A regional health service fits above-knee prosthetic legs to its patients, keeps ownership of them and pays for every repair. It wants one set of two modular legs, each on a socket shaped to its wearer.

The right leg is for people who walk far on level ground and ramps. It needs few wearing parts and a natural calf shape under trousers. The left leg is for people who use stairs, kneel at work and change between flat and heeled shoes without tools. With a flat battery, either wearer must still get home. Clinics must be able to exchange knee, shin or foot with hand keys and keep their present adapters.

| Need | Target or limit |
|---|---|
| Volume | 1,500 sets a year, one right and one left leg in each |
| Wearer | 125 kg; 1,250 N on ball or heel of foot |
| Resistance to knee bending, left | 100 N·m, up to 80° of bend |
| Resistance to knee bending, right | 60 N·m |
| Knee bend | at least 105° |
| Shoe, left: heel above ball | 15 to 55 mm |
| Alignment at socket and foot | at least ±6°, both ways |
| Knee centre above floor, in shoes | right 482 mm, left 470 mm |
| Width below the thigh | at most 130 mm |
| Mass of both legs, without shoes | at most 8 kg |
| Use between charges | 40 h |
| Climate | −5 to 40 °C, rain and sweat |
| Foot life | 2 million steps |
| Structural standard | ISO 10328, for 125 kg |
| Existing interfaces | pyramid 16.5 mm across on a sphere of radius 25, M8 screws; M36 × 1.5 socket thread; 30 mm tube |
| Works cost of a set | at most €7,000 |

---

**Two knees for two kinds of walking**

The wearer's hip can swing the shin, so neither knee needs a drive. Each only has to resist, by an amount that a controller sets. The left knee must hold 100 N·m on stairs, the right one 60 N·m.

For the left knee I compare a magnetic-fluid brake with a hydraulic damper. The brake draws current for as long as it holds: two windings of 2.5 ohm at 1 A take 5 W, and a 5.9 Wh pack lasts little over an hour. A shut valve holds without power, so the damper wins. Its rod works on a 20 mm crank, set so that the lever is 14.9 mm with the knee straight, nearly 20 mm at 35° and 15.8 mm at 80°. The worst place is straight: 100 N·m / 14.9 mm = 6.7 kN, or 126 bar on a 26 mm bore. A relief valve in the piston opens at 160 bar, which limits the rod to 8.5 kN. The eye's PTFE-lined bush then bears 8,500 / (8 × 12) = 89 MPa.

Two rotary valves, one for each direction, are turned by 10 mm gearmotors. Each has two opposite ports, so the oil doesn't push the core sideways. Core and sleeve are lapped as a pair, because leakage there lets the knee sink. A gas bladder takes the 1.6 ml that the rod displaces and the oil's expansion.

The right leg walks furthest, and high-pressure seals are what I want to avoid there. A magnetic-fluid brake round the knee axis has none. It holds 117 steel blades of 0.15 mm, keyed in turn to thigh and shin, with 116 films of fluid between them. At 40 kPa of shear stress, the films between radii 18.3 and 24 mm give 116 × 0.04 × 2π/3 × (24³ − 18.3³) = 75 N·m, at any angle. The core and coil belong to the shin, so no cable crosses the knee. Two 6 mm dowels in each cheek carry the brake: 75 N·m / (4 × 8 mm) + 1,250 N / 4 = 2.7 kN each.

This brake is free without current. A small lever on the yoke therefore locks the straight knee by hand. The left knee parks its valves at stance resistance when the charge runs low. A pack that fails in mid-step would still let either knee buckle, the left one if its valve is open. Each board therefore carries a reserve cell that keeps the right brake working until the lever is set, and parks the left valves. One minute at the coil's full 2 A takes 33 mAh; I fit 100 mAh, which leaves room for cold and age.

Both frames are milled from 7075, with cheeks 5 mm thick on the left and 4.5 mm on the right. Casting would save chips, but at 1,500 a year I prefer the strength of wrought plate and no casting tool. Both knees rest on a hard polyurethane pad when straight, backed by metal lands. Springs straighten them.

**A heel that changes, and feet of steel and carbon**

The left ankle has to lock at any heel height. A toothed lock at 10 mm radius would carry 15 kN and give only steps. I use two 18 mm pistons, 19 mm in front of and behind the axle, with a hand-pushed spool that joins or parts their oil. In flat shoes the ball of the foot is 120 mm ahead of the axle: 1,250 N × 120 mm / 19 mm = 7.9 kN, or about 310 bar. The filling valve is rated at 400 bar. Six disc springs under the rear piston's shoe keep the oil at about 10 bar and both pistons seated. Under a heel load that shoe sinks by 0.3 mm, which lets the foot give by about 0.9°.

For the foot blades, carbon laminate would give more and weigh a fifth. The cost aim decides against it wherever the mass allows: steel blades are cut by laser, bent, hardened and shot-peened, without layup or moulds. For the same reason the sockets are copolyester sheet drawn hot over the limb's model, and the pyramids are 42CrMo4 and not titanium.

Both upper blades are still drawn in steel: 42CrMo4 at 46 HRC, 7.94 mm thick. On the right foot the ball load acts 145 mm ahead of the upright: 1,250 × 145 / (45.1 × 7.94² / 6) = 383 MPa where the upright enters its mount. With an unpeened endurance limit of 350 MPa and a strength of 1,480 MPa, a load from zero may reach 2 / (1/350 + 1/1,480) = 570 MPa. The lower blades are 4.76 mm spring steel. The left one is the tightest. With the whole load on the toe's tip, 68 mm ahead of the upper blade's edge, it sees 1,250 × 68 / (42 × 4.76² / 6) = 536 MPa.

**Joints that a clinic can open**

Pyramids with four M8 screws join socket, knee, shin and foot. Most pyramids are separate steel pieces, screwed into aluminium at 130 N·m, so a worn one can be replaced without its host. The 40 kN of preload keeps a 36 mm flange shut up to 40,000 × (36² + 20²) / (8 × 36) = 236 N·m. Two spring pins stop it turning.

The right tube is 7075, in one piece with its lower receiver. The ball load bends it by 1,250 N × 125 mm = 156 N·m, or 100 MPa in the plain 30 × 24 section and about 120 in the blend to its receiver. The left tube is short and stocked in lengths, also in one piece with its lower receiver. That is only 38 mm across, which leaves 6.5 mm of wall for the M8 threads, so I choose steel there. Both tubes stand in the same kind of clamp under the knee. It is 61 mm high, because on the left it shares 90 mm with a receiver that takes 28 mm with its blend; a clamp of 64 mm would need 92.

Knee shells are injection moulded in colour: 1,500 a year pays for the tools and saves painting. The right calf cover is rotation moulded in PP, without a seam. One of its openings lets a key reach the tube clamp.

Each knee has its own 3.7 V, 1.6 Ah pack behind the frame's web and a coated board, with the reserve cell on it, in front. The pack's leads pass through a grommet in the web. On the right, the coil's leads leave through the core's bore and a groove in the cheek.

The damper and brake are filled and closed on the bench, then fitted to frames that already hold pack and main board. Angle sensors and shells follow. The foot is built from its blades up, and the rubber shell is then pulled on. At the right knee the cover goes on before the tube rises through its clips. Service reverses this, and a knee, shin or foot comes away at its screws.

**What holds and what doesn't**

- Volume: not shown. The processes suit 1,500 sets, but the hours for milling, lapping and potting have to be added up.
- 1,250 N on ball or heel: met by calculation in steel blades away from their bolt holes, tube and the metal of the ankle, but not yet in carbon blades. The ankle's seals alone are meant for 300 bar and see about 310, and the static loads of ISO 10328 are higher still. A burst seal drops the foot, so a PTFE back-up ring under each piston's seal closes the gap of 0.03 mm. The spool has no room for such rings. It is lapped to its sleeve instead, like the knee's valves, which leaves its seals a gap of 0.005 mm where a plain fit would leave 0.025. All these seals are to be tested, as are sockets and anchors.
- Left resistance: met by calculation; the relief valve allows 127 N·m straight and 134 at 80°. Beyond about 95° it falls below 100, and at 120° only 24 remain.
- Right resistance: 75 N·m by calculation, to be tested. That isn't enough for a heavy wearer to take stairs foot over foot.
- Knee bend: met, 120° on both. Kneeling loads the left shell's rubber pad and ribs, whose strength isn't worked out yet.
- Heel: met, about 6 to 63 mm. In flat shoes the left toe, whose bend suits a heel, turns up by 23°. That needs a roomy shoe. I have yet to ask the health service whether its wearers' shoes are; if not, the toe must be made to bend.
- Alignment: met, ±7°.
- Knee height: met. Right: 172 + 22 + 134 + 154 = 482 mm. Left: 208 + 90 + 172 = 470 mm.
- Width: met, 116 mm over the calf cover.
- Mass: missed. With this much steel all the pieces together come to about 8.3 kg. The right foot's blades, about 1 kg of steel, must become carbon after all: at a fifth of that, 7.5 kg remain. Their strength and cost have to be worked out.
- 40 h: to be tested. It allows 40 mA on average, so the right coil may take its full 2 A for less than 2% of the time. I must work out the draw in walking, and enlarge the pack if it falls short.
- Climate: there is room for the oil. The bladder holds 4.6 ml, and the ankle's rear shoe can sink 0.3 mm, which takes up 30 K of warming. Rain and sweat are to be tested.
- Foot life: to be tested. The left lower blade has only about 1.06 in hand, with peening not counted. The notch at the blades' bolt holes must be calculated first, and may ask for thicker blades.
- ISO 10328: not met as drawn. The left ankle's oil reaches the filling valve's 400 bar at about 1,600 N, below the proof load. It needs larger pistons or a longer arm before the test.
- Interfaces: met at pyramids, socket threads and the 30 mm tubes, which both legs clamp.
- Flat battery: not shown yet. Both legs then walk stiff, as the parked left knee gives by less than a degree a second. The right lock's lobe is 3 mm thick and sits 2.5 mm deep in its notch; what moment it holds is still to be calculated. The change to the reserve cell in mid-step is to be tested, also at −5 °C.
- Cost: not costed, which must happen before release. Steel pyramids, steel blades on the left, sheet sockets and moulded colour serve it; carbon blades on the right don't.

The main price of steel is comfort, and the left foot pays it. I estimate that in steel the ball gives 7 mm on the right foot and 2 to 3 mm on the left, where carbon would give 20 or more.

The model below still lacks the right foot's carbon blades and the left ankle's larger pistons or longer arm. I won't release it before they are in, and before they, the reserve cells, back-up rings, lapped spool and left tube clamp are tested.

design.py (build123d, millimetres) builds the pieces and their assembly, and ends with product, the parts list, where each made piece names the folder of its shop programs. Its other words: bodies: what moves as one, the first standing still; joins: how the copies of a body hold; joints: a tree, each at 0 in the pose drawn; stops: copies that meet at the end of a range; loops: pins that close a linkage; followers: pushed along until they touch; springs: their two ends; cables: drawn only; order: each copy with the way it comes from, and how far; show: about six seconds of the product at work; stands: false if it is held, hung or bolted down; mounted: what a wall, door or bench holds; yearly: how many are made in a year; spec: the ratings, loads, sizes and flows of such a product; drives: what moves each axis; balances: it walks, flies, swims or balances; tolerances: datums, sizes and fits that matter, by piece. Part 1 of 5:

FILE: design.py
"""Two modular above-knee prosthetic legs.

Leg A: right leg with a magnetic-fluid knee under a pierced calf cover, in a trainer.
Leg B: left leg with a hydraulic knee and a heel-height ankle, in a block-heel sandal.
In each leg x points backward and z up the shin, from the knee axis. Feet are drawn from the ground under the tube.
"""

import functools
import math
from bisect import bisect
from typing import NamedTuple

from build123d import *


class Drilled(NamedTuple):
    """A hole, to the depth of its full diameter. kind: drill, flat (flat bottom), ball (round bottom), ream, bore, tap or lead (a lead-in alone)."""
    at: tuple
    way: tuple
    d: float
    depth: float
    kind: str = "drill"
    thread: float = 0
    pitch: float = 0
    sink: float = 0


class Round(NamedTuple):
    """A turned form along z. Outlines are (diameter, z), or (diameter, z, radius) at the end of an arc.
    Grooves are (diameter, from, to); threads are (diameter, pitch, from, to), starting at the free end."""
    outside: list
    inside: list = []
    grooves: list = []
    inner_grooves: list = []
    threads: list = []
    inner_threads: list = []


def sin(degrees):
    return math.sin(math.radians(degrees))


def cos(degrees):
    return math.cos(math.radians(degrees))


def tan(degrees):
    return math.tan(math.radians(degrees))


def rect(a0, a1, b0, b1, radius=0):
    return [(a0, b0, radius), (a1, b0, radius), (a1, b1, radius), (a0, b1, radius)]


UP, DOWN, BACK, FORE, RIGHT, LEFT = (0, 0, 1), (0, 0, -1), (1, 0, 0), (-1, 0, 0), (0, 1, 0), (0, -1, 0)
SIDES, OVAL_TURNS = (-1, 1), range(0, 360, 18)
COARSE = {2: 0.4, 2.5: 0.45, 3: 0.5, 4: 0.7, 5: 0.8, 6: 1, 8: 1.25}
LEAD_IN, LEAD_ANGLE = 0.5, 30
DRAFT, RIB_DRAFT, SHUT_OFF = 1, 0.6, 3


def mouth(hole):
    """The lead-in where a bore starts."""
    return Drilled(hole.at, hole.way, hole.d, LEAD_IN / tan(LEAD_ANGLE), "lead")


def far_mouth(hole):
    return mouth(hole._replace(at=tuple(Vector(hole.at) + Vector(hole.way) * hole.depth), way=tuple(-Vector(hole.way))))


# ---- Pose and ranges
KNEE_HEIGHT_B, BEND_B = 470, 26
KNEE_PLACE_A, SHIN_TILT_A, BEND_A, KNEE_HEIGHT_A = (-77, -343, 742), -31, 94, 482
FLEXION, ALIGNMENT, BACK_OFF, SOCKET_TURN = 120, 7, 1200, [-240, 120]

# ---- Modular adapters: the standard pyramid on a sphere of radius 25, M8 alignment screws, M36 x 1.5 anchor, 30 mm tube.
# z counts from the face on which the pyramid's flange sits.
SEAT_RADIUS, SEAT_CENTRE = 25, -16
PYRAMID_WIDTH, PYRAMID_ANGLE, PYRAMID_NECK, PYRAMID_TOP, SCREW_HEIGHT, ALIGN_SCREW = 16.5, 8, 7, 18, 12.5, 14
TUBE_D, TUBE_BORE, TUBE_STOP, TUBE_TOP_A, TUBE_SPAN_B = 30, 24, 22, 134, 90
ADAPTER_HEIGHT, RECEIVER_HEIGHT_B, RECEIVER_HEIGHT_A = 21, 18, 31
POCKET_HALF, POCKET_CORNER, POCKET_TOP = 12.5, 5, 19.5  # a receiver's square pocket: at full tilt a screw keeps 5.3 mm of thread
POCKET = rect(-POCKET_HALF, POCKET_HALF, -POCKET_HALF, POCKET_HALF, POCKET_CORNER)
# Each pyramid is screwed home at 130 N m (40 kN), so its flange stays shut up to 230 N m of bending. The shim under it is picked so that the flanks then stand square.
# Two spring pins, driven through flange and shim, lock it against 150 N m of twist
STUD_D, STUD_PITCH, STUD_LENGTH, FLANGE_D, SHIM = 20, 1, 7, 36, 0.3
STUD_PIN_D, STUD_PIN_LENGTH, STUD_PIN_CIRCLE, STUD_PIN_SUNK = 4, 8, 13.5, 4.8


def dome(d):
    return SEAT_CENTRE + math.sqrt(SEAT_RADIUS ** 2 - d * d / 4)


def pyramid_pins(z, way):
    return [Drilled((0, side * STUD_PIN_CIRCLE, z), way, STUD_PIN_D, STUD_PIN_SUNK + 0.4) for side in SIDES]


def pyramid_seat(z, way, through=0):
    """The thread and the two pin holes that take a pyramid."""
    return [Drilled((0, 0, z), way, STUD_D, through or STUD_LENGTH + 3.1, "tap", through or STUD_LENGTH + 1.5, STUD_PITCH), *pyramid_pins(z, way)]


def screw_tip(turn):
    """Where an alignment screw bears on the pyramid, looking out along the screw."""
    r = PYRAMID_WIDTH / 2 - (PYRAMID_TOP - SCREW_HEIGHT) * tan(PYRAMID_ANGLE)
    return Plane((r * cos(turn), r * sin(turn), SCREW_HEIGHT), z_dir=(cos(PYRAMID_ANGLE) * cos(turn), cos(PYRAMID_ANGLE) * sin(turn), -sin(PYRAMID_ANGLE)))


def alignment_holes(d):
    run = d / 2 - 6
    return [Drilled(tuple(screw_tip(turn).offset(run).origin), tuple(-screw_tip(turn).z_dir), 8, run - 3, "tap", run - 3) for turn in (0, 90, 180, 270)]


RIM = dome(34)
SEAT = [(34, RIM), (24, dome(24), SEAT_RADIUS), (24, POCKET_TOP)]
PYRAMID = Round([(STUD_D - 1.2, -STUD_LENGTH), (STUD_D, 0.6 - STUD_LENGTH), (STUD_D, SHIM), (FLANGE_D, SHIM), (FLANGE_D, dome(FLANGE_D)), (19.6, PYRAMID_NECK, SEAT_RADIUS), (19.6, 17.5), (18.6, PYRAMID_TOP)],
                [(12, -STUD_LENGTH), (12, -1)], grooves=[(STUD_D - 1.4, SHIM - 1.5, SHIM)], threads=[(STUD_D, STUD_PITCH, -STUD_LENGTH, SHIM - 1.5)])
PYRAMID_HOLES = [Drilled((STUD_PIN_CIRCLE * cos(a), STUD_PIN_CIRCLE * sin(a), SHIM), UP, STUD_PIN_D, 6.5) for a in (0, 90, 180, 270)]  # any quarter turn serves
# Each tube is one piece with its lower receiver, and blends into it. With 1250 N on the ball of foot A, 156 N m bends tube A to 120 MPa in its blend.
RECEIVER_D, TUBE_HEAD_B, TUBE_HEAD_TOP, TUBE_BLEND_A, TUBE_BLEND_B = 44, 38, 20, (33, 15.6), (28, 10)  # a blend's end and radius
TUBE_A = Round([(35, RIM), (38, 3.5), (RECEIVER_D, 8), (RECEIVER_D, TUBE_HEAD_TOP), (TUBE_D, TUBE_BLEND_A[0], -TUBE_BLEND_A[1]), (TUBE_D, TUBE_TOP_A - 0.3), (TUBE_D - 0.6, TUBE_TOP_A)],
               [*SEAT[:2], (TUBE_BORE, TUBE_TOP_A)])
TUBE_TOP_B = TUBE_SPAN_B - TUBE_STOP
TUBE_B = Round([(35, RIM), (TUBE_HEAD_B, 3.5), (TUBE_HEAD_B, TUBE_HEAD_TOP), (TUBE_D, TUBE_BLEND_B[0], -TUBE_BLEND_B[1]), (TUBE_D, TUBE_TOP_B - 0.3), (TUBE_D - 0.6, TUBE_TOP_B)],
               [*SEAT[:2], (TUBE_BORE, TUBE_TOP_B)])
TUBE_HOLES_B = alignment_holes(TUBE_HEAD_B)
# The tube stands 20 mm deep in a closed ring, which takes its bending. Above the ring a band, 3 mm thick, is slit through its lug and cut half free.
# Its M5 screw, at 6 N m, holds the tube against about 80 N m of twist
CLAMP_BORE, CLAMP_BAND, CLAMP_SHOULDER, CLAMP_TOP, LUG_REACH, LUG_HALF = 30.03, 36, 26, 61, 26.5, 10  # low enough to clear the blend of tube B
CLAMP_SLIT, CLAMP_CUT, CLAMP_CUT_WIDTH, CLAMP_SCREW = 2, 43.5, 3, (-20, -LUG_HALF, 55)
TUBE_CLAMP = Round([(35, RIM), (38, 3.5), (RECEIVER_D, 8), (RECEIVER_D, CLAMP_CUT), (2 * LUG_REACH, CLAMP_CUT), (2 * LUG_REACH, CLAMP_TOP)],
                   [*SEAT, (23, POCKET_TOP), (23, TUBE_STOP), (CLAMP_BORE, TUBE_STOP), (CLAMP_BORE, CLAMP_TOP - 0.5), (31, CLAMP_TOP)])
CLAMP_HOLES = [Drilled((CLAMP_SCREW[0], -18, CLAMP_SCREW[2]), RIGHT, 9, 18 - LUG_HALF, "flat"), Drilled(CLAMP_SCREW, RIGHT, 5.5, LUG_HALF - 0.5, "flat"),
               Drilled((CLAMP_SCREW[0], 0, CLAMP_SCREW[2]), RIGHT, 5, LUG_HALF + 1, "tap", LUG_HALF + 1),
               Drilled((0, -CLAMP_BAND / 2, CLAMP_CUT), RIGHT, 6, CLAMP_BAND + 0.5, "flat")]  # the last rounds the cut's ends


def socket_receiver(body, height):
    """A receiver's body under the M36 x 1.5 stud that goes into the anchor."""
    neck, top = height - 0.5, height + 11
    return Round([*body, (36, neck), (36, top - 0.8), (34.2, top)], [*SEAT, (23, POCKET_TOP), (23, 21), (28, 21), (28, top)], grooves=[(33.8, neck, neck + 2.5)], threads=[(36, 1.5, top, neck + 2.5)])


def four_fold(quarter):
    return [(x * cos(a) - y * sin(a), x * sin(a) + y * cos(a), *r) for a in (0, 90, 180, 270) for x, y, *r in quarter]


# Receiver B has a boss at each screw and a facet between them. Receiver A is a deep cone with a flat at each screw, under a flange and a collar.
SOCKET_RECEIVER_B = socket_receiver([(35, RIM), (47, 7), (47, 15.5), (43, RECEIVER_HEIGHT_B - 0.5)], RECEIVER_HEIGHT_B)
SOCKET_RECEIVER_A = socket_receiver([(38, RIM), (48, 6), (55, 20), (55, 23), (53, 24), (53, RECEIVER_HEIGHT_A - 2.5), (48, RECEIVER_HEIGHT_A - 0.5)], RECEIVER_HEIGHT_A)
BOSS_FACE, BOSS_HALF, BOSS_ROOT, FLAT_FACE, FLAT_TOP = 22, 6, (18.8, 7.4), 23, 20
RECEIVER_PLAN_B = four_fold([(BOSS_FACE, -BOSS_HALF, 1), (BOSS_FACE, BOSS_HALF, 1), (*BOSS_ROOT, 4), (*BOSS_ROOT[::-1], 4)])
RECEIVER_HOLES_B, RECEIVER_HOLES_A = alignment_holes(2 * BOSS_FACE + 1), alignment_holes(2 * FLAT_FACE + 1)
# The adapter of leg B is one piece with its pyramid. Its bun is turned off centre, and overhangs at the front.
BUN_D, BUN_FORWARD, BUN_WAIST, BUN_TOP = 53, 4, 12, ADAPTER_HEIGHT + 0.5
BUN = Round([(45, RIM), (BUN_D, BUN_WAIST, 13.7), (45, BUN_TOP, 13.3), (45, ADAPTER_HEIGHT + PYRAMID_TOP)])
ADAPTER = Round([(FLANGE_D, RIM), (FLANGE_D, BUN_TOP), *[(d, z + ADAPTER_HEIGHT, *r) for d, z, *r in PYRAMID.outside[4:]]], SEAT)
ADAPTER_HOLES = [alignment_holes(BUN_D - 2 * BUN_FORWARD * round(cos(90 * k)))[k] for k in range(4)]
# The anchor is slit. Its M5 screw, at 9 N m, pinches the thread all round, which takes out the play and holds about 100 N m of twist.
ANCHOR_D, ANCHOR_HEIGHT, PRONG_ROOT, PRONG_TIP, PRONG_WIDTH, PRONG_THICKNESS = 54, 15, 10, (32, 24), 20, 3.5
ANCHOR_SCREW, ANCHOR_CAP_D, ANCHOR_CAP_HEIGHT, KEY_WAY = (21.7, 7, 6.6), 46, 3, 10
ANCHOR_THREAD = Drilled((0, 0, 0), UP, 36, ANCHOR_HEIGHT - ANCHOR_CAP_HEIGHT, "tap", ANCHOR_HEIGHT - ANCHOR_CAP_HEIGHT, 1.5)
ANCHOR_RECESS = Drilled((0, 0, ANCHOR_HEIGHT), DOWN, ANCHOR_CAP_D, ANCHOR_CAP_HEIGHT, "flat")
ANCHOR_LOCK = [Drilled((ANCHOR_SCREW[0], 22, ANCHOR_SCREW[2]), LEFT, 9, 22 - ANCHOR_SCREW[1], "flat"), Drilled(ANCHOR_SCREW, LEFT, 5.5, ANCHOR_SCREW[1] - 0.5, "flat"),
               Drilled((ANCHOR_SCREW[0], 0, ANCHOR_SCREW[2]), LEFT, 5, 20, "tap", 12)]


# ---- Sockets: rows of (z, front, back, left, right, fullness) from the socket's end
SOCKET_WALL, SOCKET_FLOOR, SOCKET_LEAN_B, SOCKET_LEAN_A = 3.5, 27, 8, 4  # the limb leans back in its socket
ANCHOR_HOLE, ANCHOR_SPIGOT = Drilled((0, 0, -0.5), UP, 50, SOCKET_WALL + 2, "flat"), 49.4  # the anchor's shoulder rests on the socket's end
SOCKET_ROWS_B = [(0, -31, 30, -30, 31, 2), (4, -38, 34, -33, 36, 2), (9, -47, 38, -37, 43, 2), (16, -60, 41, -42, 54, 2.1), (28, -74, 44, -48, 64, 2.2), (47, -83, 48, -53, 70, 2.3),
                 (76, -86, 57, -58, 73, 2.3), (126, -83, 75, -65, 76, 2.2), (186, -78, 91, -73, 79, 2.2), (241, -73, 103, -79, 82, 2.2),
                 (330, -66, 121, -85, 87, 2.2)]
SOCKET_ROWS_A = [(0, -31, 30, -30, 31, 2), (6, -39, 34, -34, 37, 2), (14, -49, 39, -41, 48, 2), (24, -58, 44, -49, 61, 2), (37, -64, 52, -58, 72, 2.1), (61, -67, 61, -67, 80, 2.1),
                 (103, -68, 71, -73, 85, 2.2), (183, -69, 86, -79, 90, 2.2), (327, -70, 108, -87, 98, 2.2)]
SOCKET_SECTIONS = 24
BRIM = [(-110, -76), (-35, -74, 80), (40, -32, 80), (110, -30)]  # from the inner side to the outer, below the last row
VALVE_D, VALVE_NECK, VALVE_LENGTH, VALVE_SPANNER, VALVE_BOSS, VALVE_BOSS_DEPTH = 40, 24, 4.5, 16.7, 43.7, 8
VALVE_SEAT = Round([(VALVE_BOSS - 1, -VALVE_BOSS_DEPTH), (VALVE_BOSS, 0.5 - VALVE_BOSS_DEPTH), (VALVE_BOSS, -0.6), (VALVE_BOSS - 2, 0)],
                   [(VALVE_BOSS - 3, -VALVE_BOSS_DEPTH), (VALVE_NECK + 0.2, -VALVE_LENGTH), (VALVE_NECK + 0.2, 0)])
VALVE_PLACE_A = (65, 239, 49, 240, -0.29)  # radius, degrees round from the back, height; then the way in which the wall faces there, and its slope
VALVE_PLACE_B = (70.5, 90, 56, 78, -0.15)  # on the inner side
BOND_LINE = 0.15

# ---- Knee housings: rows of (z, front, front crease, half width, back crease, back)
HOUSING_WALL, CREASE_RADIUS, SIDE_BULGE = 2, 3, 1.2
HOUSING_ROWS_B = [(-210.5, -25, -22, 28.5, 22, 25), (-205, -26, -22, 28.7, 27, 31), (-199, -27, -22, 28.8, 32, 37), (-188, -28, -23, 29, 34, 40), (-152, -33, -26, 30, 32, 39),
                  (-126, -38, -30, 31, 31, 37), (-100, -41, -32, 31.5, 30, 37), (-77, -44, -33, 32, 26, 33), (-55, -46, -35, 33, 19, 23), (-39, -48, -37, 34.5, 16, 19),
                  (-24, -51, -40, 35.5, 22, 24), (-12, -52, -42, 35.5, 27, 29), (0, -53, -43, 35.5, 29, 31), (11, -51, -42, 35.5, 27, 29), (20, -46, -38, 35, 22, 24),
                  (26, -39, -33, 33.5, 15, 17), (30.3, -29, -25, 31, 5, 7)]
HOUSING_ROWS_A = [(-174.5, -26, -22.5, 31.5, 22, 25), (-162, -27.5, -23, 31.7, 21.5, 24.5), (-148, -32, -26.5, 32, 17.5, 21.5), (-125, -40, -33, 32.5, 12.5, 17), (-100, -45, -39, 33, 12, 17),
                  (-70, -50, -43.5, 33, 11, 17), (-45, -52, -46, 33, 10, 16), (-20, -53, -47, 33, 9.5, 15), (13, -53, -47.5, 33, 9, 14)]
HOUSING_MOUTH_A = [(-90, 8.5), (3, 8.5), (3, -50, 6), (90, -50), (90, 60), (-90, 60)]  # open above and behind, for drum and yoke
HOUSING_TOP_B = 30.2
HEAD_SLOT = (-23, 23, -52)  # front end, half width and lower end of the opening for head and adapter
PAD_WIDTH, PAD_TOP, PAD_BOTTOM, PAD_CORNER, PAD_PROUD = 42, 20, -67, 10, 2.5
PAD_BED = [(-36, 32), (-47, 10, 50), (-47, -14, 120), (-40, -50, 150), (-38.5, -80)]
PAD_GROOVES, PAD_GROOVE = (-54, -57.5, -61), (1.2, 0.6)  # heights; width and depth
# Ribs lead a kneeling load from the pad's bed to the frame, the lower ones past the board: (z, back edge, inner end)
PAD_RIBS, RIB_ROOT = [(0, -39, 0), (-8, -39, 0), (-50, -28, 17.5), (-61, -28, 17.5)], 1.8
CAP_PLACE, CAP_D = (-16, -38), 18
CAP_SEAT, CAP_STEM, CAP_HEIGHT, CAP_LEAD_IN, RING_LEAD_ANGLE = 33.4, 12, 4, 1.4, 18
THUMB_DIP, DIP_DEPTH = [(-6, -6), (17, -19, 3), (8, 3)], 0.8  # beside the cap, from its centre
FACET_EDGE, FACET_ANGLE = [(31, 29.8, -126), (20, 27.8, -210)], 14  # behind this edge the sides of housing B turn inward
FRONT_SEAM, SEAM_WIDTH, SEAM_DEPTH = -195, 0.8, 0.5
HOUSING_BOSS_FLOOR, HOUSING_BOSS_WALL, SCREW_POCKET_A = 2, 1.6, 7
RAIL_PLAY = 0.4  # round the rails of frame A, which show bright through its housing
CHARGE_D, CHARGE_LENGTH, CHARGE_PLACE_A, CHARGE_PLACE_B = 10, 5, (17.5, 0, -64), (36, 0, -88)  # on A, above the rim of the cover
LIGHT_PLACE, LIGHT_D, LIGHT_FACE_A, LIGHT_FACE_B = (-6, -3), 2, 39.6, 35.4  # the window of the status light

# ---- Feet: rows of (x, left, right, sole, top, fullness)
SHELL_WALL = 2.2
FOOT_ROWS_B = [(-115, -6, 27, 7, 19, 2.2), (-108, -21, 35, 3, 26, 2.4), (-95, -33, 39, 1, 35, 2.5), (-78, -37, 39, 0, 50, 2.5), (-58, -37, 38, 1, 73, 2.4), (-37, -36, 36, 4, 102, 2.4),
               (-12, -35, 34, 15, 131, 2.5), (15, -34, 33, 33, 148, 2.7), (48, -32, 32, 51, 152, 2.8), (68, -29, 29, 58, 142, 2.7), (81, -22, 22, 64, 122, 2.4), (87, -11, 11, 74, 102, 2.1),
               (88.5, -4, 4, 82, 93, 2)]
TOES_B = [(-131, 23, 10, 15.5), (-128, 6, 7.5, 13.5), (-122, -7, 7, 13), (-114, -18, 6.6, 12.5), (-102, -28, 6.2, 12)]  # tip, side, radius, height
FOOTBED_B = [(-170, 6), (-42, 6, 55), (28, 53, 90), (110, 74)]
RIM_B = [(-70, 107), (28, 101, 55), (66, 118, 15), (110, 118)]
FOOT_ROWS_A = [(-178, -30, 10, 25, 38, 2.2), (-168, -39, 25, 23, 45, 2.5), (-150, -42, 35, 21, 50, 2.7), (-120, -43, 41, 20, 59, 2.7), (-85, -40, 40, 19, 78, 2.6), (-50, -37, 38, 18, 104, 2.6),
               (-15, -35, 35, 17, 124, 2.8), (22, -34, 34, 17, 126, 2.9), (42, -30, 30, 19, 114, 2.8), (55, -21, 21, 24, 90, 2.4), (60, -8, 8, 34, 62, 2)]
TOES_A = [(-196, -26, 9, 33), (-193, -9, 7, 33), (-186, 5, 6.5, 32), (-176, 17, 6, 32), (-162, 27, 5.5, 32)]
FOOTBED_A = [(-230, 26.5), (100, 26.5)]
RIM_A = [(-100, 84), (100, 84)]
SOCK_ROWS, SOCK_WALL = [(92, -36, 39, -29, 29, 2.6), (120, -30, 35, -27.5, 27.5, 2.7), (146, -27, 31, -26.5, 26.5, 2.8)], 1.8
TOE_LENGTH, TOE_RISE, NAIL_DEPTH = 42, 9, 0.5

# ---- Sandal
SANDAL_SOLE = 6
SANDAL_PLAN = [(-135, 17), (-126, -11), (-102, -33), (-68, -41), (-20, -33), (30, -28), (70, -27), (92, 0), (70, 27), (30, 27), (-20, 32), (-70, 43), (-113, 39)]
HEEL_PLAN = [(43, -20, 2), (91, -22, 19), (91, 22, 19), (43, 20, 2)]
TOE_STRAP = [(-103, 42), (-82, 58), (-42, 4), (-70, 0)]
COUNTER = [(63, 55), (74, 90, 40), (59, 122), (110, 122), (110, 55)]
ANKLE_STRAP = (19, 120, 96, 62, 13, 13)  # centre x and z, length, width, height, slope
HEEL_TAB = [(62, 122), (61, 139), (66, 140), (87.5, 113), (85, 112), (82.5, 119.5)]
BUCKLE = (22, 17, 4)

# ---- Trainer
TRAINER_ROWS = [(-212, -22, 2, 22, 37, 2.2), (-205, -37, 15, 14, 46, 2.5), (-187, -48, 31, 6, 53, 2.8), (-155, -51, 43, 2, 59, 2.9), (-122, -51, 48, -2, 70, 2.8), (-85, -47, 47, -8, 97, 2.7),
                (-50, -44, 44, -14, 125, 2.7), (-15, -42, 42, -18, 146, 2.9), (22, -41, 41, -18, 148, 3), (45, -37, 37, -14, 136, 2.9), (61, -26, 26, -4, 106, 2.5), (69, -9, 9, 16, 62, 2)]
TRAINER_PLAN = [(-216, -10), (-204, -40), (-170, -54), (-120, -55), (-50, -46), (20, -43), (58, -34), (75, 0), (58, 34), (20, 44), (-50, 47), (-120, 52), (-168, 43), (-203, 20)]
TRAINER_SOLE = [(-225, 12), (-150, 0, 250), (-85, 2, 60), (-45, 13, 120), (0, 10, 60), (85, 14), (85, 44), (-60, 32, 300), (-170, 27, 200), (-225, 33)]
TRAINER_PANELS = [[(-230, 21), (-230, 41), (-150, 43, 20), (-126, 21)], [(-140, 80), (-122, 52, 6), (-36, 100, 8), (-50, 150)], rect(-92, -48, 38, 62, 4),
                  [(-28, 92, 4), (20, 70, 20), (32, 21), (90, 21), (90, 150), (-18, 150)]]  # toe guard, lace stay, side, heel
COLLAR = [(-50, 150), (-44, 126, 10), (-10, 104, 30), (20, 86, 22), (46, 112, 10), (90, 110), (90, 170), (-50, 170)]
LACES = [(-120, 75), (-105, 85), (-91, 96), (-78, 107), (-65, 118), (-54, 126)]
LACE = (44, 6, 18)  # length, width, slant
BOW_PLACE, BOW_LOOP, BOW_SPREAD = (-64, 121), (34, 14, 4), 62  # length, width and band of a loop; degrees off the middle
TOE_VENTS, VENT_D = [(x, y) for x in (-172, -162, -152, -142) for y in range(-26, 20, 10)], 1.8
SIDE_VENTS, SPARE_EYELETS, EYELET_D = [(-58, 85), (-48, 75), (-38, 67), (-28, 61), (-19, 56)], [(-44, 110), (-31, 108)], 4
MIDSOLE_GROOVE = [(-85, 19), (-50, 26), (85, 36), (85, 37.5), (-50, 27.5), (-85, 20.5)]

# ---- Calf cover: rows of (z, front, back, left, right, fullness)
COVER_WALL = 3
COVER_ROWS = [(-375, -38, 41, -33.5, 33.5, 2.3), (-312, -39, 35, -31, 31, 2.3), (-285, -42, 35, -31.5, 31.5, 2.2), (-250, -48, 35, -34.5, 34.5, 2.1), (-217, -56, 40, -41, 41, 2.1), (-166, -65, 48, -52, 52, 2.1),
              (-123, -72, 51, -58, 58, 2.1), (-82, -75, 50, -57, 57, 2.2), (-37, -75, 47, -52, 52, 2.3), (8, -69, 46, -48, 48, 2.4), (28, -63, 45, -46, 46, 2.4), (45, -51, 43, -44, 44, 2.4), (58, -38, 40, -41, 41, 2.4)]
# The rim: a round lobe on the inner side, a dip at the front, and a horn from which the outer side falls away.
COVER_BACK_RIM = [(70, 70), (70, -140), (43, -106, 60)]
COVER_TRIMS = {-1: [*COVER_BACK_RIM, (19, -16, 200), (-1, 37.5, 26), (-30, 37.5), (-30, 70)], 1: [*COVER_BACK_RIM, (18, -12, 40), (-30, 14, 20), (-42, 45, 3), (-80, 45), (-80, 70)]}
COVER_DIP = [(-60, 37.5), (-32, 37.5, 40), (-2, 34, 22), (30, 51), (30, 70), (-60, 70)]
COVER_HEM = [(-60, -344), (-14, -358, 70), (60, -336), (60, -390), (-60, -390)]
OPENINGS = [  # corners as (degrees round from the back, z)
    # front and inner side
    [(264, -19), (248, -1), (247, 11), (255, 17), (262, 4)], [(188, -17), (171, -4), (179, 15), (228, 15), (229, 4)],
    [(217, -46), (196, -27), (233, -9), (248, -26), (234, -46)], [(294, -50), (279, -48), (277, -30), (282, -22), (298, -28)],
    [(272, -57), (260, -57), (249, -51), (263, -41)], [(307, -85), (289, -75), (293, -61), (303, -68)],
    [(198, -73), (179, -67), (170, -53), (187, -40), (205, -54)], [(248, -93), (220, -91), (211, -83), (223, -59), (238, -60), (263, -71)],
    [(311, -130), (288, -120), (272, -106), (280, -82), (301, -97), (317, -117)], [(189, -131), (174, -117), (174, -89), (193, -89), (206, -100)],
    [(250, -136), (212, -131), (221, -109), (251, -112), (262, -124)], [(297, -193), (271, -150), (288, -136), (314, -148), (313, -184)],
    [(216, -180), (197, -168), (208, -146), (253, -154)], [(170, -168), (159, -166), (169, -141), (185, -150)],
    [(259, -206), (232, -199), (257, -175), (265, -180), (269, -192)], [(276, -237), (270, -227), (275, -217), (297, -215), (303, -232)],
    [(161, -207), (167, -185), (189, -191), (190, -202)], [(268, -268), (251, -264), (259, -252), (306, -248), (303, -266)],
    [(186, -269), (169, -266), (169, -253), (233, -251), (228, -260)], [(244, -301), (210, -298), (201, -277), (231, -269), (247, -276)],
    [(290, -312), (271, -308), (280, -284), (309, -280), (302, -303)], [(287, -339), (271, -321), (308, -324), (304, -334)],
    [(240, -346), (202, -344), (192, -329), (214, -315), (237, -318), (254, -335)], [(178, -319), (169, -309), (168, -282), (185, -278), (193, -287), (193, -300)],
    # outer side
    [(58, -82), (65, -36), (94, -17), (98, -34), (95, -79)], [(92, -143), (62, -118), (69, -104), (97, -97)],
    [(92, -274), (62, -251), (64, -237), (77, -221), (88, -239), (108, -258)], [(67, -199), (65, -155), (100, -165), (110, -186), (90, -201)],
    [(133, -25), (116, -12), (121, 5), (138, 16), (146, -14)], [(106, -80), (113, -39), (128, -41), (135, -62), (124, -88)],
    [(165, -114), (149, -102), (148, -80), (160, -70)], [(103, -131), (112, -105), (130, -105), (150, -130), (150, -148), (124, -158)],
    [(128, -194), (125, -174), (147, -172), (153, -192)], [(125, -316), (117, -284), (140, -269), (150, -309)],
    [(84, -335), (76, -312), (93, -307), (104, -328)], [(58, -302), (45, -291), (60, -277), (73, -286)],
    [(38, -113), (41, -98), (50, -92), (54, -108)], [(48, -170), (26, -163), (28, -130), (49, -126)],
    [(35, -234), (36, -189), (53, -197), (50, -227)], [(24, -281), (27, -253), (47, -263), (45, -272)],
    [(28, -335), (28, -312), (48, -312), (45, -335)], [(124, -345), (118, -333), (137, -328), (144, -340)],
    [(154, -251), (124, -247), (97, -227), (106, -211), (134, -207), (153, -221)],  # the key for the tube's clamp goes through it
    # back
    [(345, -150), (328, -133), (345, -125), (370, -125), (366, -143)], [(329, -163), (367, -158), (372, -176), (338, -181)],
    [(349, -231), (326, -219), (330, -194), (379, -188), (380, -213)], [(364, -333), (327, -333), (330, -306), (357, -307)],
    [(344, -292), (322, -290), (322, -262), (338, -250), (348, -272)],
]
OPENING_CORNER, OPENING_INDEX = 2, 45  # the openings are cut from eight sides
COVER_WAY = [(-6, 0, -18), (-8, 0, -14), (0, 0, -270)]  # the cover comes off forward and down, so that its horn clears the housing
CLIP_WAY = [(-5, 0, 0), (0, 0, 360)]
CLIPS, CLIP_HEIGHT, CLIP_WALL, CLIP_GRIP, CLIP_MOUTH, CLIP_STEM = (-260, -289), 8, 3, 0.1, 20, 7  # the clips that hold the cover on the tube
CLIP_FOOT, CLIP_SEAT_D, CLIP_SCREW_SEAT = 32.2, 11, 34.7  # the wall is spot-faced on both sides, inside through an opening in the front

# ---- Knee frames
WEB_FRONT, WEB_BACK, WEB_END, BASE_THICKNESS, FRAME_CORNER = -28, -25, -118, 8, 6
# The straight knee rests on a polyurethane pad, 95 Shore A, which six nibs hold in a pocket with room to bulge: on knee B, 40 N m squeeze it by 0.5 mm, at 4 to 5 MPa.
# From about 70 N m (20 under the small nose of knee A) the lands round the pocket take the rest, 1 to 1.5 degrees past straight.
BRIDGE_TOP_B, BRIDGE_TOP_A, BUMPER_POCKET, BUMPER_ROOM, BUMPER_HEIGHT, BUMPER_SUNK, BUMPER_NIB = 3.2, 10.2, (36, 10.5), 1.5, 6, 5.2, 1.7
INNER_B, OUTER_B, BOSS_B, BOTTOM_B, BUMPER_X_B, BOSS_RADIUS_B = 20, 25, 28, -208, -31.5, 12
FRAME_SIDE_B = [(-39, BRIDGE_TOP_B, 1), (-19, BRIDGE_TOP_B, 6), (-16, 17, 8), (18, 17, 12), (18, -16, 10), (10, -30, 20), (10, -48, 30), (22, -88, 30), (22, -165, 30), (19, -180, 30), (19, BOTTOM_B, 1),
                (-19, BOTTOM_B, 1), (-19, -170, 30), (WEB_FRONT, -122, 10), (WEB_FRONT, -26, 7), (-39, -12, 5)]
FRAME_WINDOWS_B = [rect(-16, 10, -112, -80, 7), rect(-12, 12, -168, -124, 7)]
INNER_A, OUTER_A, BOSS_A, BOTTOM_A, BUMPER_X_A, BOSS_RADIUS_A, CHEEK_BACK_A = 23, 27.5, 32, -172, -39, 28.5, 5
BRIDGE_FRONT_A, LAND_BACK_A, LAND_STEP = -45.5, -32.3, 1  # a step behind the land clears the fillet under the nose, so that the nose lands on its flat
FRAME_SIDE_A = [(BRIDGE_FRONT_A, BRIDGE_TOP_A, 1), (CHEEK_BACK_A, BRIDGE_TOP_A), (CHEEK_BACK_A, -60, 40), (8, -84, 40), (8, -134, 30), (18.5, -162, 10), (18.5, BOTTOM_A, 1), (-19, BOTTOM_A, 1), (-19, -158, 30),
                (-34, -106, 30), (-40, -68, 60), (-42, -46, 60), (-42, -18, 20), (BRIDGE_FRONT_A, -6, 10)]
FRAME_WINDOWS_A = [rect(-15, -1, -148, -122, 7)]
# A rail and a strut stand out from each cheek, and show bright through the housing.
FRAME_RAILS_A = [[(-40.5, -12, 2), (-35.5, -12, 2), (-35.5, -50, 100), (-33.5, -70, 100), (-27, -106, 7), (3, -111, 2), (3, -116, 2), (-31.5, -110.5, 12), (-38.5, -70.5, 100), (-40.5, -50, 100)],
                 [(-8, -50, 2), (2, -54, 2), (-6, -93, 2), (-16, -91, 2)]]
BRIDGE_BACK_A, BRIDGE_END_A, BOARD_ROOM_TOP, CAP_RECESS, LEAD_GROOVE, LEAD_GROOVE_END, CHEEK_HOLE_A = -31, -18, -22, 25.5, (3.2, 2), -31, (-31.5, -31)
FLOOR_SCREW_X, FLOOR_SCREW_INSET, FLOOR_HOLE = 15, 3.5, 47  # the housing's floor and its screws leave the receiver under it its whole tilt
LEAD_HOLE = (-9, -30)

CAP_RING = 31.4
CAP_B = Round([(11, 29.2), (CAP_STEM - 0.4, 29.5), (CAP_STEM - 0.4, CAP_SEAT), (CAP_D, CAP_SEAT), (CAP_D, CAP_SEAT + 2), (CAP_D - 4, CAP_SEAT + CAP_HEIGHT, 2)],
              [(10, CAP_SEAT + CAP_HEIGHT - 0.6), (10, CAP_SEAT + CAP_HEIGHT)], grooves=[(9.6, CAP_RING - 1, CAP_RING + 1)])

# ---- Electronics
BOARD_WIDTH, BOARD_LENGTH, BOARD_THICKNESS, BOARD_MIDDLE, BOARD_SPACER = 32, 78, 1, -76, 2
BOARD_HOLES = [(x, y) for x in (-12.5, 12.5) for y in (-28, 28)]
ANGLE_BOARD, ANGLE_THICKNESS, ANGLE_HOLES, ANGLE_SPACER_A, ANGLE_SPACER_B = rect(-11, 11, -21, 6, 2), 1, [(-7.5, -16), (7.5, -16)], 6, 5
BATTERY, BATTERY_TOP = (16, 36, 28), -34.5
RESERVE_CELL, RESERVE_PLACE = (12, 22, 6), -8  # on the front of the main board, below its middle
CRADLE_WALL, CRADLE_PLAY, CRADLE_BAR, CRADLE_SCREW = 1.4, 0.4, (4.2, 5.6), (-22.9, -65.7)
GAUGE, GAUGE_PLACE = (6, 10, 0.5), 13.5
MAGNET_D, MAGNET_HEIGHT = 6, 2

# ---- Knee B: head, shaft and damper
HEAD_TOP_B, HEAD_HALF, HEAD_SLOT_HALF, HEAD_SLOT_TOP, HEAD_SLOT_FRONT = 28, 18.9, 6.4, 21.5, -13
HEAD_SIDE = [(-18, HEAD_TOP_B), (18, HEAD_TOP_B), (19.5, 21, 6), (28, 13, 7), (28, 0, 1), (16, 0, 6), (13, -15, 10), (-13, -13, 12), (-17, 4, 5.5), (-36, 4, 1), (-34, 13, 8)]
CRANK, CRANK_RISE, LOWER_PIVOT = 20, 35, (-7, -185)
SHAFT_D, SHAFT_HALF, SHAFT_FLAT, SHAFT_FLAT_WIDTH, PIN_D = 12, 27.5, 5.3, 7, 8
# Steel-backed PTFE bushes as (bore, seat, length in the seat, flange). At the relief valve's 8.5 kN the eye's bears 89 MPa of its 250; the flanges take the side thrust.
KNEE_BUSH, PIVOT_BUSH, EYE_BUSH, BUSH_FLANGE = (SHAFT_D, 14, 8, 20), (PIN_D, 10, 8.5, 15), (PIN_D, 10, 12, 0), 0.95
HEAD_SCREW_SIDE, SHAFT_SCREW_ANGLE = 12, 25


def crank_pin(bend):
    return CRANK * cos(bend - CRANK_RISE), -CRANK * sin(bend - CRANK_RISE)


def at_full_bend(x, z):
    """Where a point of the thigh stands in the shin when the knee is fully bent."""
    return x * cos(FLEXION) + z * sin(FLEXION), z * cos(FLEXION) - x * sin(FLEXION)


def damper_length(bend):
    return math.dist(crank_pin(bend), LOWER_PIVOT)


CRANK_X, CRANK_Z = crank_pin(0)
DAMPER_LENGTH = damper_length(0)
STOP_B = at_full_bend(24, -PIN_D / 2)  # the cross pin that ends the bend
SHAFT_SCREW_WAY = Vector(cos(SHAFT_SCREW_ANGLE), 0, -sin(SHAFT_SCREW_ANGLE))
HEAD_BORES = [Drilled((0, HEAD_HALF, 0), LEFT, SHAFT_D + 0.02, 2 * HEAD_HALF, "ream"), Drilled((CRANK_X, HEAD_HALF, CRANK_Z), LEFT, PIN_D + 0.02, 2 * HEAD_HALF, "ream")]
HEAD_MOUTHS = {1: [mouth(hole) for hole in HEAD_BORES], -1: [far_mouth(hole) for hole in HEAD_BORES]}
HEAD_SEAT = pyramid_seat(HEAD_TOP_B, DOWN)
HEAD_HOLES = [Drilled(tuple(SHAFT_SCREW_WAY * 20 + (0, HEAD_SCREW_SIDE, 0)), tuple(-SHAFT_SCREW_WAY), 5, 17, "tap", 17), Drilled((CRANK_X + 12, HEAD_SCREW_SIDE, CRANK_Z), FORE, 3, 10, "tap", 10)]
SHAFT = Round([(11, -SHAFT_HALF), (SHAFT_D, 0.8 - SHAFT_HALF), (SHAFT_D, SHAFT_HALF - 0.8), (11, SHAFT_HALF)],
              [(6.1, SHAFT_HALF - MAGNET_HEIGHT), (6.1, SHAFT_HALF - 1.5), (9, SHAFT_HALF - 1.5), (9, SHAFT_HALF)])  # an air gap keeps the steel from shorting the magnet
# The damper's z counts from its lower pivot. Bore 26, rod 5/16 inch, stroke 33. It is filled with synthetic hydraulic oil ISO VG 32, as is the ankle.
BLOCK_TOP, BLOCK_HALF, BLOCK_FRONT, BLOCK_BACK, LINER_FLOOR, GALLERY = 43, 19, -19, 33, 27, 23
BLOCK_PLAN = [(BLOCK_FRONT, -BLOCK_HALF, 12), (BLOCK_BACK, -BLOCK_HALF, 3), (BLOCK_BACK, BLOCK_HALF, 3), (BLOCK_FRONT, BLOCK_HALF, 12)]
BLOCK_SIDE = [(BLOCK_FRONT - 1, 20), (-9.5, 9, 7), (-9.5, -9, 9), (26, -8.2, 12), (BLOCK_BACK + 1, 0), (BLOCK_BACK + 1, BLOCK_TOP), (BLOCK_FRONT - 1, BLOCK_TOP)]
VALVE_X, VALVE_SIDE, CHECK_SIDE, GALLERY_SIDE, SLEEVE_FLOOR, CHECK_FLOOR = 23, 5.5, 14.5, 10.5, 17, 14.5
# The bladder makes room for the rod, and for oil from -10 to 60 C. The last plug is shut with the gland 1.5 turns short of home, which then presses in the reserve for cold.
BLADDER_PLACE, BLADDER_D, BLADDER_LENGTH, BLADDER_PLUG, BLADDER_THREAD, CAGE_D = (20, 3.5), 15.5, 32.5, 3.5, 20, 17.4
CAGE = Round([(16.8, 0), (CAGE_D, 0.5), (CAGE_D, BLADDER_LENGTH)], [(15.7, 0), (15.7, BLADDER_LENGTH)])
CAGE_HOLES = [Drilled((side * CAGE_D / 2, 0, z), (-side, 0, 0), 2, 2) for side in SIDES for z in (4, 12, 20, 28)]
CHECK_LENGTH, PLUG_DEPTH = 6, 7
CHECK_TOP = BLOCK_TOP - PLUG_DEPTH
# The cylinder seats on its shoulder. The tap runs two pitches past its end, and the drill a pitch and a half past the tap.
CYLINDER_SEAT, CYLINDER_END, CYLINDER_TOP = 38.5, 31.5, 113.6
BRACKET_SCREWS = [(28.5, side * 13) for side in SIDES]
BLOCK_TOP_HOLES = [
    Drilled((0, 0, BLOCK_TOP), DOWN, 34.05, BLOCK_TOP - CYLINDER_SEAT, "bore"), Drilled((0, 0, BLOCK_TOP), DOWN, 33, BLOCK_TOP - CYLINDER_END + 3.5, "tap", BLOCK_TOP - CYLINDER_END + 2, 1),
    Drilled((0, 0, BLOCK_TOP), DOWN, 28.05, BLOCK_TOP - LINER_FLOOR, "bore"),
    *[Drilled((VALVE_X, side * VALVE_SIDE, BLOCK_TOP), DOWN, 9, BLOCK_TOP - SLEEVE_FLOOR, "bore") for side in SIDES],  # valve sleeves
    *[Drilled((VALVE_X, side * VALVE_SIDE, SLEEVE_FLOOR), DOWN, 4, 10) for side in SIDES],  # from the valves to the bladder
    *[Drilled((VALVE_X, side * CHECK_SIDE, BLOCK_TOP), DOWN, 6, PLUG_DEPTH, "tap", PLUG_DEPTH) for side in SIDES],  # plugs over the check valves
    *[Drilled((VALVE_X, side * CHECK_SIDE, CHECK_TOP), DOWN, 5, CHECK_TOP - CHECK_FLOOR + 2.7, "tap", CHECK_TOP - CHECK_FLOOR + 1.4) for side in SIDES],  # check valves
    *[Drilled((VALVE_X, side * CHECK_SIDE, CHECK_FLOOR - 2), DOWN, 3, 5) for side in SIDES],  # from the bladder to the check valves
    *[Drilled((x, y, BLOCK_TOP), DOWN, 2.5, 8, "tap", 6.5) for x, y in BRACKET_SCREWS],
    Drilled((3, -8, LINER_FLOOR), DOWN, 5, 5),  # to the room under the piston
    *[Drilled((14.75 * cos(a), 14.75 * sin(a), LINER_FLOOR + 1), DOWN, 2.5, 5) for a in (33, 45.5, 58)]]  # to the ring passage, and the room above the piston
BLOCK_TOP_HOLES += [mouth(BLOCK_TOP_HOLES[0]), *[mouth(hole) for hole in BLOCK_TOP_HOLES[3:5]]]
BLOCK_PIVOT, BLADDER_MOUTH = Drilled((0, BLOCK_HALF, 0), LEFT, PIVOT_BUSH[1], 2 * BLOCK_HALF, "ream"), (BLADDER_PLACE[0], BLOCK_HALF, BLADDER_PLACE[1])

BLOCK_SIDE_HOLES = [BLOCK_PIVOT, mouth(BLOCK_PIVOT), Drilled(BLADDER_MOUTH, LEFT, BLADDER_THREAD, 34.5, "tap", 5, 1), Drilled(BLADDER_MOUTH, LEFT, 17.5, BLADDER_PLUG + BLADDER_LENGTH, "flat")]
BLOCK_GALLERIES = [Drilled((BLOCK_BACK, -GALLERY_SIDE, GALLERY), FORE, 6, 31, "tap", 6.6), Drilled((BLOCK_BACK, GALLERY_SIDE, GALLERY), FORE, 6, 27, "tap", 6.6)]
# Core and sleeve are ground, and lapped as a pair to 0.01 of play. The sleeve is bonded, so that its bore keeps its size. The flats of its head stand square to the ports, between the bracket's legs.
SLEEVE_TOP, SLEEVE_FLAT, SLEEVE_BORE, VALVE_CORE_D = BLOCK_TOP + 0.8, 4.6, 6, 5.99
SLEEVE = Round([(8.4, SLEEVE_FLOOR + 0.2), (8.97, SLEEVE_FLOOR + 0.7), (8.97, BLOCK_TOP), (12, BLOCK_TOP), (12, SLEEVE_TOP)], [(SLEEVE_BORE, SLEEVE_FLOOR + 0.2), (SLEEVE_BORE, BLOCK_TOP), (6.7, SLEEVE_TOP)],
               grooves=[(7.4, GALLERY - 2, GALLERY + 2)])
CORE_RING, STEM_FLAT, STEM_FLAT_START, STEM_TOP = 38, 1.1, 45, 49.5  # stem and motor shaft have a flat for their set screws
VALVE_CORE = Round([(5.4, 17.5), (VALVE_CORE_D, 18), (VALVE_CORE_D, BLOCK_TOP), (3, BLOCK_TOP), (3, STEM_TOP - 0.3), (2.4, STEM_TOP)], [(4, 17.5), (4, 25.5)], grooves=[(4.4, CORE_RING - 0.65, CORE_RING + 0.65)])
VALVE_PORT = [Drilled((0, 4.5, GALLERY), LEFT, 3, 9)]  # two opposite ports, 14 mm2, so that the oil puts no side load on the core; they part at 60 degrees
# A tapered groove runs on from each port of the core, and meters the stance: at 1 rad/s, 14 N m at 66 degrees, 32 at 76, 100 at 84, and shut from 96 to 120.
# Parked at 108 degrees it passes about 0.1 ml/s at 100 bar, so the knee sinks less than a degree a second under 100 N m.
METER_WIDTH, METER_FLOOR = 0.4, [(30, 2.54), (46, 2.75), (72, 3.09)]  # degrees from the port, and radius
METER_RUN_IN = 6  # the diameter of its start
COUPLER, COUPLER_SCREWS = Round([(6.4, 44), (7, 44.3), (7, 54.15), (6.4, 54.45)], [(3.02, 44), (3.02, 54.45)]), (46.8, 52.2)
COUPLER_HOLES = [Drilled((3.5, 0, z), FORE, 2, 3, "tap", 3) for z in COUPLER_SCREWS]
BRACKET_TOP, BRACKET_ROOF, BRACKET_TUNNEL, BRACKET_PLAN = 58, 55, 10.2, rect(17.5, 31.5, -16, 16, 2)
BRACKET_HOLES = [*[Drilled((VALVE_X, side * VALVE_SIDE, BRACKET_TOP), DOWN, 8, 3, "tap", 3, 0.5) for side in SIDES], *[Drilled((x, y, BRACKET_TOP), DOWN, 2.7, BRACKET_TOP - BLOCK_TOP) for x, y in BRACKET_SCREWS]]
MOTOR_D, MOTOR_LENGTH = 10, 28
LINER_TOP, CYLINDER_RING = 102, 40.65
LINER = Round([(27.6, LINER_FLOOR), (28, LINER_FLOOR + 0.3), (28, LINER_TOP)], [(26, LINER_FLOOR), (26, LINER_TOP - 0.8), (26.6, LINER_TOP)])
LINER_PORTS = [Drilled((side * 14, 0, 97.5), (-side, 0, 0), 3, 2) for side in SIDES]
CYLINDER = Round([(31.8, CYLINDER_END), (33, CYLINDER_END + 0.6), (33, CYLINDER_SEAT), (34, CYLINDER_SEAT), (34, CYLINDER_TOP - 0.3), (33.4, CYLINDER_TOP)],
                 [(29.5, CYLINDER_END), (29.5, 106.2), (30, 107), (31, 107), (31, CYLINDER_TOP)], grooves=[(31.6, CYLINDER_SEAT - 1.5, CYLINDER_SEAT), (32.4, CYLINDER_RING - 0.65, CYLINDER_RING + 0.65)],
                 threads=[(33, 1, CYLINDER_END, CYLINDER_SEAT - 1.5)], inner_threads=[(31, 1, CYLINDER_TOP, 107)])
# The gland clamps the liner to its seat, with 0.6 to spare under its flange.
GLAND_TOP, GLAND_RING, ROD_RINGS = 118, 103.65, (105, 114.5)
GLAND = Round([(25.3, 100), (25.9, 100.3), (25.9, LINER_TOP), (29.45, LINER_TOP), (29.45, 108), (31, 108.8), (31, 114.2), (34, 114.2), (34, 117.5), (33, GLAND_TOP)], [(8, 100), (8, GLAND_TOP)],
              grooves=[(27.9, GLAND_RING - 0.65, GLAND_RING + 0.65), (29.6, 112.7, 114.2)], inner_grooves=[(10.55, z - 1, z + 1) for z in ROD_RINGS], threads=[(31, 1, 108, 112.7)])
GLAND_HOLES = [Drilled((side * 12, 0, GLAND_TOP), DOWN, 3, 2.5) for side in SIDES]  # for a pin spanner
PISTON_SEAT, PISTON_RING = 85, 90
PISTON = Round([(18.6, 83), (19.6, 83.5), (19.6, PISTON_SEAT), (25.3, PISTON_SEAT), (25.9, 85.5), (25.9, 94.5), (25.3, 95)], [(6, 83), (6, 95)],
               grooves=[(21.1, PISTON_RING - 1.15, PISTON_RING + 1.15)], inner_threads=[(6, 1, 95, 83)])
GLIDE_RING, RELIEF_LENGTH = (26, 2.1, 24.2), 10
RELIEF_HOLE = Drilled((-6.6, 0, 95), DOWN, 5, 12, "tap", 12)
ROD_D, EYE_BOTTOM, EYE_RADIUS, EYE_HALF, EYE_NECK = 7.94, 172, 8.5, 6.2, 5.3
PISTON_ROD = Round([(4.8, 85), (6, 85.6), (6, 95), (ROD_D, 95), (ROD_D, EYE_BOTTOM - 1.6), (7.05, EYE_BOTTOM), (6, EYE_BOTTOM), (6, EYE_BOTTOM + 9.4), (4.8, EYE_BOTTOM + 10)],
                   grooves=[(4.7, 93.5, 95), (4.7, EYE_BOTTOM, EYE_BOTTOM + 1.5)], threads=[(6, 1, 85, 93.5), (6, 1, EYE_BOTTOM + 10, EYE_BOTTOM + 1.5)])
EYE_BORE = Drilled((0, EYE_HALF, DAMPER_LENGTH), LEFT, EYE_BUSH[1], 2 * EYE_HALF, "ream")
EYE_THREAD = Drilled((0, 0, EYE_BOTTOM), UP, 6, 14, "tap", 12)  # blind, so that the bearing is backed where it is loaded
RETURN_SPRING = dict(wire=2, outer=24, active_coils=7.5, free_length=82.5)  # 2 N/mm; 50 N with the knee straight

# ---- Knee A: magnetic-fluid brake. Turned pieces count z outward from the knee's middle.
HEAD_TOP_A, DRUM_RADIUS, DRUM_HALF, STACK_HALF, DRUM_BORE, CAP_BORE = 37, 29, 22.5, 10, 49, 54
# The yoke is one piece with the drum. Its two arms ride over the rings of the frame, and their tails land on its cheeks at full bend.
YOKE_ROWS = [(8, -51, 51, -29.4, 29.4, 3), (14, -50, 50.5, -29.3, 29.3, 3), (24, -47, 49, -29.1, 29.1, 3), (31, -41, 46, -28.7, 28.7, 3), (35, -34, 42, -28, 28, 3), (HEAD_TOP_A, -28, 38, -26.5, 26.5, 3)]
YOKE_ROOT, YOKE_TIP, YOKE_GAP, YOKE_PLAY, YOKE_TAIL = (-29, 13.5), (-37.5, 25), 19, 0.7, -41
NOSE_FACE, NOSE_TOP, NOSE_FRONT, NOSE_HALF, NOSE_BACK, NOSE_CORNER, NOSE_FILLET = 11, 17, -39.5, 8, -26, 5.5, 3.3  # the nose is the stop of the straight knee
# The round blue cap lies between the arms, over the nose.
KNEE_CAP_ROWS = [(NOSE_TOP, -38, 2, -28, 28, 2.6), (19, -40.3, 4, -28, 28, 2.6), (23, -41.3, 4, -28, 28, 2.6), (28, -39.8, 3, -27, 27, 2.6), (33, -35, 1, -26, 26, 2.6), (36.5, -25, -2, -24, 24, 2.6)]
LUGS, LUG_CIRCLE, LUG_D, KEYS, KEY_CIRCLE, KEY_D, KEY_LENGTH = range(0, 360, 60), 24.5, 4, range(0, 360, 30), 16.5, 3, 28
# 420 ampere-turns drive 0.55 mWb through the core and 0.73 T through 116 films of fluid, which then hold about 75 N m.
CORE_D, COIL_D = 22, 29.5
BLADES, BLADE_THICKNESS, BLADE_PITCH, OUTER_BLADE, INNER_BLADE = 117, 0.15, 0.17, (48.6, 36.6), (48, 33)
DRUM_LUGS = [Drilled((LUG_CIRCLE * cos(a), DRUM_HALF, LUG_CIRCLE * sin(a)), LEFT, LUG_D, 2 * DRUM_HALF) for a in LUGS]
DRUM_BORES = [Drilled((0, side * DRUM_HALF, 0), (0, -side, 0), CAP_BORE, DRUM_HALF - STACK_HALF, "bore") for side in SIDES]
DRUM_SEAT = pyramid_seat(HEAD_TOP_A, DOWN)
DRUM_PORTS = [Drilled((DRUM_RADIUS * cos(a), 0, DRUM_RADIUS * sin(a)), (-cos(a), 0, -sin(a)), 4, 5, "tap", 5) for a in (20, 280)]  # the fluid is topped up at one while a vacuum draws the air out at the other
# The hand lock for a flat battery: with the knee straight, the lever on the left arm is turned forward, and its lobe fills a round notch in the frame's ring.
LEVER_PIVOT, LEVER_LENGTH, LEVER_HUB, LEVER_TIP, LEVER_LOBE, LEVER_THICKNESS, LEVER_DROOP = (-11, 32), 23, 4.8, 2, 7.8, 3.04, -2
LEVER_TAPER = math.degrees(math.asin((LEVER_HUB - LEVER_TIP) / LEVER_LENGTH))
LEVER_SWING = 180 + LEVER_DROOP + LEVER_TAPER + math.degrees(math.atan2(*LEVER_PIVOT[::-1]) - math.asin((BOSS_RADIUS_A + LEVER_HUB) / math.hypot(*LEVER_PIVOT)))  # until its back lies on the ring
PIVOT_D, PIVOT_SHOULDER, PIVOT_THREAD, PIVOT_HEAD, LEVER_RING = 6, 8, 7, (9, 2.5), 0.8
PIVOT_SUNK = PIVOT_SHOULDER - LEVER_THICKNESS - LEVER_RING
LEVER_BORE = Drilled((0, 0, LEVER_THICKNESS), DOWN, PIVOT_D + 0.02, LEVER_THICKNESS + 2, "ream")
LOBE_PLAY = 0.3  # round the lobe, and between it and the notch's floor
LOCK_NOTCH = Drilled((LEVER_PIVOT[0], -BOSS_A, LEVER_PIVOT[1]), RIGHT, 2 * LEVER_LOBE + LOBE_PLAY, BOSS_A - OUTER_A + LOBE_PLAY, "flat")
REST_D, REST_LENGTH, REST_SUNK, REST_REACH = 2, 8, 5, 22.5  # the pin on which the open lever lies
LEVER_REST = tuple(Vector(LEVER_PIVOT) + Vector(REST_REACH, -LEVER_HUB - REST_D / 2).rotate(Axis.Z, LEVER_TAPER - LEVER_DROOP))[:2]
LEVER_HOLES = [Drilled((LEVER_PIVOT[0], -OUTER_A, LEVER_PIVOT[1]), RIGHT, PIVOT_D, PIVOT_SUNK, "flat"),
               Drilled((LEVER_PIVOT[0], PIVOT_SUNK - OUTER_A, LEVER_PIVOT[1]), RIGHT, 5, PIVOT_THREAD + 2.8, "tap", PIVOT_THREAD + 1.4),
               Drilled((LEVER_REST[0], -OUTER_A, LEVER_REST[1]), RIGHT, REST_D, REST_SUNK)]
BEARING_SEAT, SEAL_SEAT, SEAL_BORE = 14.8, 12.2, 44.9
FLUID_SEAL = (48.3, 2.1, SEAL_BORE - 0.2)  # it can give way by 0.5 mm as the fluid warms
END_CAP = Round([(53.2, STACK_HALF), (CAP_BORE + 0.08, 11), (CAP_BORE + 0.08, DRUM_HALF)], [(49, STACK_HALF), (48.1, 10.8), (48.1, BEARING_SEAT), (36.99, BEARING_SEAT), (36.99, 21.8), (34, 21.8), (34, DRUM_HALF)])
SWEEP_RADIUS, SWEEP_START, SWEEP_SLOT, SWEEP_PINS, SWEEP_PIN_SEAT, SWEEP_SPARE = 21, 232, 3.4, (0, -45), 16, 6
SWEEP_ENDS = (360 - SWEEP_START - FLEXION - SWEEP_SPARE, 360 - SWEEP_START - SWEEP_PINS[1] + SWEEP_SPARE)
END_CAP_HOLES = [Drilled((SWEEP_RADIUS * cos(a), SWEEP_RADIUS * sin(a), DRUM_HALF), DOWN, 2.98, 7.7, "ream") for a in SWEEP_PINS]
POLE_PLATE = Round([(47.4, STACK_HALF), (47.9, 10.3), (47.9, SEAL_SEAT), (SEAL_BORE, SEAL_SEAT), (SEAL_BORE, 13.9), (44.4, 14.3), (28, 14.3), (28, BEARING_SEAT), (25.01, BEARING_SEAT), (25.01, 22.4), (24.2, INNER_A)],
                   [(8, STACK_HALF), (8, 13.5), (3, 13.5), (3, INNER_A)])
# Two dowels in each cheek carry the wearer and the brake's torque (2.7 kN each); two screws draw the cheek to the hub.
POLE_DOWEL_D, POLE_DOWEL_CIRCLE, POLE_DOWEL_SEAT, POLE_DOWEL_TURN = 6, 8, 15.5, 45
POLE_DOWELS = [(side * POLE_DOWEL_CIRCLE * cos(POLE_DOWEL_TURN), side * POLE_DOWEL_CIRCLE * sin(POLE_DOWEL_TURN)) for side in SIDES]
POLE_SCREWS = [(9 * cos(POLE_DOWEL_TURN + a), 9 * sin(POLE_DOWEL_TURN + a)) for a in (90, 270)]
ARBOR, ARBOR_SEAT = 4.2, 18  # two posts beside the axis, through the left cheek into its pole plate, are the spring's arbor
POLE_HOLES = [*[Drilled((x, y, INNER_A), DOWN, 4, 9, "tap", 7) for x, y in POLE_SCREWS], *[Drilled((x, y, INNER_A), DOWN, POLE_DOWEL_D - 0.02, 8.5, "ream", sink=6.6) for x, y in POLE_DOWELS],
              *[Drilled((side * ARBOR, 0, INNER_A), DOWN, KEY_D + 0.02, 6, "ream") for side in SIDES],
              *[Drilled((KEY_CIRCLE * cos(a), KEY_CIRCLE * sin(a), STACK_HALF), UP, 2.98, 4.3, "ream", sink=3.6) for a in KEYS]]
CORE = Round([(7.4, -13), (8.03, -12.5), (8.03, -STACK_HALF), (CORE_D, -STACK_HALF), (CORE_D, STACK_HALF), (8.03, STACK_HALF), (8.03, 12.5), (7.4, 13)], [(3, -13), (3, 13)])
CORE_HOLES = [Drilled((0, CORE_D / 2, -4), LEFT, 3, CORE_D / 2 - 0.5)]  # for the coil's leads, which are potted all the way out through the pole plate
CORE_GROOVE = (3.2, 2.4)  # width and depth: the leads lie in it while the coil slides on
ARM_SEAT, ARM_THICKNESS, ARM_WIDTH = 27.7, 1.52, 5.4
CAP_RIM = OUTER_A + BOND_LINE
SIDE_CAP = Round([(2 * CAP_RECESS - 0.3, CAP_RIM), (2 * CAP_RECESS - 0.6, 38), (47, 40, 2), (36, 40), (35, 39.6), (24, 39.6), (23, 40), (21, 40), (20, 39.6), (6, 39.6), (5, 40)])
